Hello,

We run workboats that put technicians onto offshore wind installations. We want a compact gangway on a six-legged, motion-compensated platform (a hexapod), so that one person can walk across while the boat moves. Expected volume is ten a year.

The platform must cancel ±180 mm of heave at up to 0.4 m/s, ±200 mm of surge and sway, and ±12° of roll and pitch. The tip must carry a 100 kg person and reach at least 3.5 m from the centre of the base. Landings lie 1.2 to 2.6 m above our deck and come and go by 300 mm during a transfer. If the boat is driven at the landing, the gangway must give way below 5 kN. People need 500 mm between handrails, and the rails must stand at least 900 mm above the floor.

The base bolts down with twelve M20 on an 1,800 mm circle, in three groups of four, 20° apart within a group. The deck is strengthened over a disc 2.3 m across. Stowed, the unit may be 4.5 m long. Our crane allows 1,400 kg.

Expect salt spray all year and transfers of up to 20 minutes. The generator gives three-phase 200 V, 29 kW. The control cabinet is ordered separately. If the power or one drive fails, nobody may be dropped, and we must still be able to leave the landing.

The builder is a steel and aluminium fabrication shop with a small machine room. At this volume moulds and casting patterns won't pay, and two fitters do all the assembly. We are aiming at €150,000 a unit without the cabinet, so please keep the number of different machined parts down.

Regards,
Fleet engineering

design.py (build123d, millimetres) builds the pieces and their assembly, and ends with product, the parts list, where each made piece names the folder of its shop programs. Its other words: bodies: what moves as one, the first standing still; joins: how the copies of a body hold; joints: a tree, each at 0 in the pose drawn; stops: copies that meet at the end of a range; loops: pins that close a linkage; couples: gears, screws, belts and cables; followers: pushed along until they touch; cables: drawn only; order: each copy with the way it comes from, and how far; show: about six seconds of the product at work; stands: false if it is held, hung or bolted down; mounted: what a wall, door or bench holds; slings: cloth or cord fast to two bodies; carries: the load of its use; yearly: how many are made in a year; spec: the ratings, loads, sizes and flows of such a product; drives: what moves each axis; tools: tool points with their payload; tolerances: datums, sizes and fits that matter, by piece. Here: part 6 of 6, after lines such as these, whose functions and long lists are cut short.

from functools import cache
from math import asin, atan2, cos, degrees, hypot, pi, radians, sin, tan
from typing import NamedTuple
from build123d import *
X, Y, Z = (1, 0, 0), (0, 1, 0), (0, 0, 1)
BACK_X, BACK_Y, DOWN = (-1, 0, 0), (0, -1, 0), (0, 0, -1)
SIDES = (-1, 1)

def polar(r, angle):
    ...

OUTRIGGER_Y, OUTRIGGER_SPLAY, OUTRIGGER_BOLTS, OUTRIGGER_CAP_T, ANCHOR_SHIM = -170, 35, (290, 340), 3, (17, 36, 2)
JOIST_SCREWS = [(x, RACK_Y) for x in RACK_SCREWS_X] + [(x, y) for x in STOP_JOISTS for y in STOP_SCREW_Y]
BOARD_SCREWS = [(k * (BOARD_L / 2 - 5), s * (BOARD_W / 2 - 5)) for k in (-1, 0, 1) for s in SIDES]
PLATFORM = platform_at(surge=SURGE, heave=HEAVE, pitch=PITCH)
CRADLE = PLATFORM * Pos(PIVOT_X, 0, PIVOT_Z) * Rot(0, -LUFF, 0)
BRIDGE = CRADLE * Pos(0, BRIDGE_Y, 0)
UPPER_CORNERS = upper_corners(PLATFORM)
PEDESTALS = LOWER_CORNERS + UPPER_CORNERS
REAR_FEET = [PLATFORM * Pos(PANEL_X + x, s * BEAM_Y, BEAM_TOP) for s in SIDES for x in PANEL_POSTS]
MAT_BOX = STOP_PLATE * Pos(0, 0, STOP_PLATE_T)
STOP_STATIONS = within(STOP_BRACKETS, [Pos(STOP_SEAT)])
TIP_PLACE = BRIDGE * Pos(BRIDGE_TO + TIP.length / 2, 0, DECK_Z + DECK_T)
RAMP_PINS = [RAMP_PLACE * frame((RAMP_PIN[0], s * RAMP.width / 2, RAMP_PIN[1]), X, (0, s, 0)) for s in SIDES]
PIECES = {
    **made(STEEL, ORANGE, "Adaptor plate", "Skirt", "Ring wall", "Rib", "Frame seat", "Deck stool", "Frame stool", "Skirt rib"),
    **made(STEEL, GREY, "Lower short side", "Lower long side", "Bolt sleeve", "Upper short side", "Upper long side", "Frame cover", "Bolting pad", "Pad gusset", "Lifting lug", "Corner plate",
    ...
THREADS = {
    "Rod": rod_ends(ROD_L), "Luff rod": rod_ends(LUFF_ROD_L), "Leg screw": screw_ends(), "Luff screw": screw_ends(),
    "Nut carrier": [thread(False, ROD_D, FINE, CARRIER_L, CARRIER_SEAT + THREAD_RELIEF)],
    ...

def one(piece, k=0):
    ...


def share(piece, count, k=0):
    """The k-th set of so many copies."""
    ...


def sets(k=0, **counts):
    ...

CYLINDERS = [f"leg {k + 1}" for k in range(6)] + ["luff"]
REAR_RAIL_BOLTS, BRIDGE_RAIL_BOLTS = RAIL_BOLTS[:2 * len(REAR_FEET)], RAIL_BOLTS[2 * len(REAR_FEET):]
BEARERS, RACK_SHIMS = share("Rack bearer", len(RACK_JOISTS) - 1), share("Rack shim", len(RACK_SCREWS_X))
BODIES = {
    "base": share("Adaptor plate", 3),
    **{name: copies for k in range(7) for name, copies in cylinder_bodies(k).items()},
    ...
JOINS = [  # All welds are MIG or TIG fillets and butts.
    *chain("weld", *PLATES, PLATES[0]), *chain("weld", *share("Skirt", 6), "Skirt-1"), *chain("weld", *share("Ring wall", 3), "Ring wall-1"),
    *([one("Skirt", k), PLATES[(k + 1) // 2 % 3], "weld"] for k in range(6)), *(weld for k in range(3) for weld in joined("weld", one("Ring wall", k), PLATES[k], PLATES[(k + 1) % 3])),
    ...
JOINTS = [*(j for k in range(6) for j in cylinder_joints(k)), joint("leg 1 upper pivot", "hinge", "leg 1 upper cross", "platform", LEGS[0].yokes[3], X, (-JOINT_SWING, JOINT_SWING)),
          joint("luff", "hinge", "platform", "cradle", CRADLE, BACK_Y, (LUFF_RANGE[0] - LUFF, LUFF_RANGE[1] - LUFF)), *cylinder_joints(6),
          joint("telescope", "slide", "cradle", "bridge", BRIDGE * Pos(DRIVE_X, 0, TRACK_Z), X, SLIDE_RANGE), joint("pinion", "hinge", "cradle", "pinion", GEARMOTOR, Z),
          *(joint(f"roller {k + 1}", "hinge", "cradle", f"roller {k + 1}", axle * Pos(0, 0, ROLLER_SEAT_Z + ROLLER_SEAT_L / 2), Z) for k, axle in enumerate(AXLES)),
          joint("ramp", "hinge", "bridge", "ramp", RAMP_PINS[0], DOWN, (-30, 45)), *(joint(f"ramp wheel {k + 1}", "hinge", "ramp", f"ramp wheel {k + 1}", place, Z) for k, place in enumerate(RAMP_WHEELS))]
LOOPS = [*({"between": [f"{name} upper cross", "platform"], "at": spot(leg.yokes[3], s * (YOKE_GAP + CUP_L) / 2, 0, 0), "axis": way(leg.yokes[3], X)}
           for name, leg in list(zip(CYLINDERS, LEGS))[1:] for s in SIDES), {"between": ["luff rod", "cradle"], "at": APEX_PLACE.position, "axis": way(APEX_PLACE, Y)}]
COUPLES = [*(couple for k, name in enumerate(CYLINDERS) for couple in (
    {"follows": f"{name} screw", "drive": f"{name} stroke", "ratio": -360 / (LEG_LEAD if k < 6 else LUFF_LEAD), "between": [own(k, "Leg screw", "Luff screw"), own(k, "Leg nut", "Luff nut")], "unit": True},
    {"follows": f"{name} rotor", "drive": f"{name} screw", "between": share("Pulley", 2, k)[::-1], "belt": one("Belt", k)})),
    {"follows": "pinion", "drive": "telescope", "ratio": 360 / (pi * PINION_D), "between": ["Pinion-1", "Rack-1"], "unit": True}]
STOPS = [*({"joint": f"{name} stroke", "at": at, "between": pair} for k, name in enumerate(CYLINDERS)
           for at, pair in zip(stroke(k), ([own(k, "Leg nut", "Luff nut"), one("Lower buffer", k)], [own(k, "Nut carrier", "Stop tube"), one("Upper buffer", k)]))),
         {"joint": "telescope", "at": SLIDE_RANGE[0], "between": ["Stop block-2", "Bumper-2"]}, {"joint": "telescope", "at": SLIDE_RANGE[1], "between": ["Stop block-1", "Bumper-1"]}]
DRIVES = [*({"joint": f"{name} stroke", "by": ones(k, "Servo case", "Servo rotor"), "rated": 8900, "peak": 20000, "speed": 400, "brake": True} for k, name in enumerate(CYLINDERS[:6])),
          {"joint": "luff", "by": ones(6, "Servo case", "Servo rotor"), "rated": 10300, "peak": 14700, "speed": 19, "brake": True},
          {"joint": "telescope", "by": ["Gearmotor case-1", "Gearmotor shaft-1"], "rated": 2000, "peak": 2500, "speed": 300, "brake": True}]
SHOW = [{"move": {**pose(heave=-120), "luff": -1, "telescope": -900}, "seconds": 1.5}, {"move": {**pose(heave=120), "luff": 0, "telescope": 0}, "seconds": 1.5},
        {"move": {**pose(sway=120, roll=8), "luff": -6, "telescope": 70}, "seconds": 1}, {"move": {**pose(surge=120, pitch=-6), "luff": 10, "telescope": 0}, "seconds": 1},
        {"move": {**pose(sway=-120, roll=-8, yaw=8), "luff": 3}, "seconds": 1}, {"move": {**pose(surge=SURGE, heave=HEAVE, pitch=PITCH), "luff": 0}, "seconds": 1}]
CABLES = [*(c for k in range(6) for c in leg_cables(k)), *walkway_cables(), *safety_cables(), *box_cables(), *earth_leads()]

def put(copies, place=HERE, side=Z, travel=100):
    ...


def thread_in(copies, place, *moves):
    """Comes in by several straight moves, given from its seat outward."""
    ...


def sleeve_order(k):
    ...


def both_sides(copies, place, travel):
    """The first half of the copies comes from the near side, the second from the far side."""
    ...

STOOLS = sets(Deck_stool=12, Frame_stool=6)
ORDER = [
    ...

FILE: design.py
    {"put": STOOLS}, put("@adaptor"), put(share("Deck bolt", 12), travel=45), put("@lower frame"), put(share("Frame washer", 6)), put(share("Frame bolt", 6), travel=165),
    put(["@junction box", "Motion sensor-1"]), put(sets(Box_seal=3, Earth_lug=2)), put(sets(Box_screw=3, Sensor_screw=4, Earth_screw=2)),
    put("Brake board-1"), put(share("Board screw", len(BOARD_SCREWS))), put("Box lid-1"), put(share("Lid screw", 4), travel=30),
    # The legs are propped until the upper frame is on.
    *(step for c in range(3) for step in (put(f"@leg pair {c + 1}", travel=20), put(share("Pedestal screw", 4, c), travel=40))),
    put(share("Pedestal", 3, 1), PLATFORM, Z, 20), put([screw for k in range(6) for screw in share("Block screw", 4, 4 * k + 3)], PLATFORM, Z, 45),
    put("@upper frame", PLATFORM), *(thread_in(share("Pedestal screw", 4, 3 + c), corner, (0, 0, 400), (700, 0, 0)) for c, corner in enumerate(UPPER_CORNERS)),
    thread_in("@rear section", PLATFORM, (0, 0, 10), (*polar(-45, OUTRIGGER_SPLAY), 0), (0, 0, 300)),
    put(share("Walkway bolt", 8), PLATFORM, Z, 50), put("Earth lug-3", PLATFORM, Z, 10), put("Earth screw-3", PLATFORM, Z, 15),
    put(["Cable cover-1", "Rear mat-1"], PLATFORM), put(share("Cover screw", 2), PLATFORM, Z, 120),
    put("@cradle", PLATFORM, Z, 150), *both_sides(share("Pivot pin", 2), PLATFORM, 80), *both_sides(share("Keeper screw", 6), PLATFORM, 20),
    put(share("Anchor shim", 2), PLATFORM, Z, 10), put("@luff", PLATFORM, Z, 200), put(sets(Anchor_screw=3, Anchor_dowel=2), PLATFORM, BACK_Y, 105),
    put(share("Anchor washer", 2), PLATFORM, DOWN, 145), put(share("Anchor bolt", 2), PLATFORM, DOWN, 145), put("Pivot pin-3", CRADLE, BACK_Y, 80), put(share("Keeper screw", 3, 2), CRADLE, BACK_Y, 20),
    put("@bridge", BRIDGE, X, 1500), thread_in("Stop block-1", BRIDGE, (80, 0, 0), (0, 0, -200)), put("Stop block-2", BRIDGE, DOWN, 150), put(share("Joist screw", len(JOIST_SCREWS))[len(RACK_SHIMS):], BRIDGE, Z, 60),
    put("Bridge mat-1", BRIDGE), put("@ramp", PLATFORM), put(share("Ramp washer", 2), BRIDGE, Z, 60), *(put(one("Ramp pin", n), place, Z, 30) for n, place in enumerate(RAMP_PINS[:2])),
    *(thread_in(one("Ramp nut", n), BRIDGE, (0, -s * 30, 0), (0, 0, -80), (90, 0, 0), (0, 0, -400)) for n, s in enumerate(SIDES)),
    put(["@panel 1", "@panel 2"], PLATFORM), *(thread_in(share("Rail bolt", len(REAR_FEET), n), PLATFORM, (0, 0, 37), (0, s * 100, 0)) for n, s in enumerate(SIDES)),
    put(["@railing 1", "@railing 2"], BRIDGE), put(BRIDGE_RAIL_BOLTS, BRIDGE, Z, 37),
    *(step for n, (box, place) in enumerate(zip(sets(Mat_box=1, Stop_button=2), [MAT_BOX, *STOP_STATIONS])) for step in (put(box, place, Z, 80), put(share("Stop button screw", 2, n), place, Z, 65))),
    *(step for k in range(6) for step in sleeve_order(k)), *(put(one("Boot", k), place, X, 250) for k, place in enumerate(PEDESTALS)),
]


product = {
    "name": "Motion-compensated hexapod gangway",
    "yearly": 10,
    "pieces": {name: {**piece, **({"threads": THREADS[name]} if name in THREADS else {})} for name, piece in PIECES.items()},
    "bodies": BODIES, "joins": JOINS, "joints": JOINTS, "loops": LOOPS, "couples": COUPLES, "stops": STOPS, "drives": DRIVES,
    "followers": [{"joint": "ramp", "between": ["Ramp wheel-1", "Wheel strip-1"], "toward": -1}],
    "slings": [[one(half, k), f"{name} rod", f"{name} barrel"] for k, name in enumerate(CYLINDERS[:6]) for half in ("Gaiter left", "Gaiter right")],
    "tools": [{"on": "Tip step-1", "at": TIP_PLACE.position, "payload_kg": 100}],
    "carries": [{"on": ["Tip mat-1"], "newtons": 1000}],
    "cables": CABLES, "order": ORDER, "show": SHOW,
    "stands": False, "mounted": STOOLS,
    "tolerances": {"together": [["Rear beam", "Pivot bracket"], ["Rear beam", "Cylinder anchor"]]},
    "spec": {"grams": 1_155_000, "volts": 200, "watts": 29_000, "mates": [["Adaptor plate-1", "PCD 1800"]]},
}
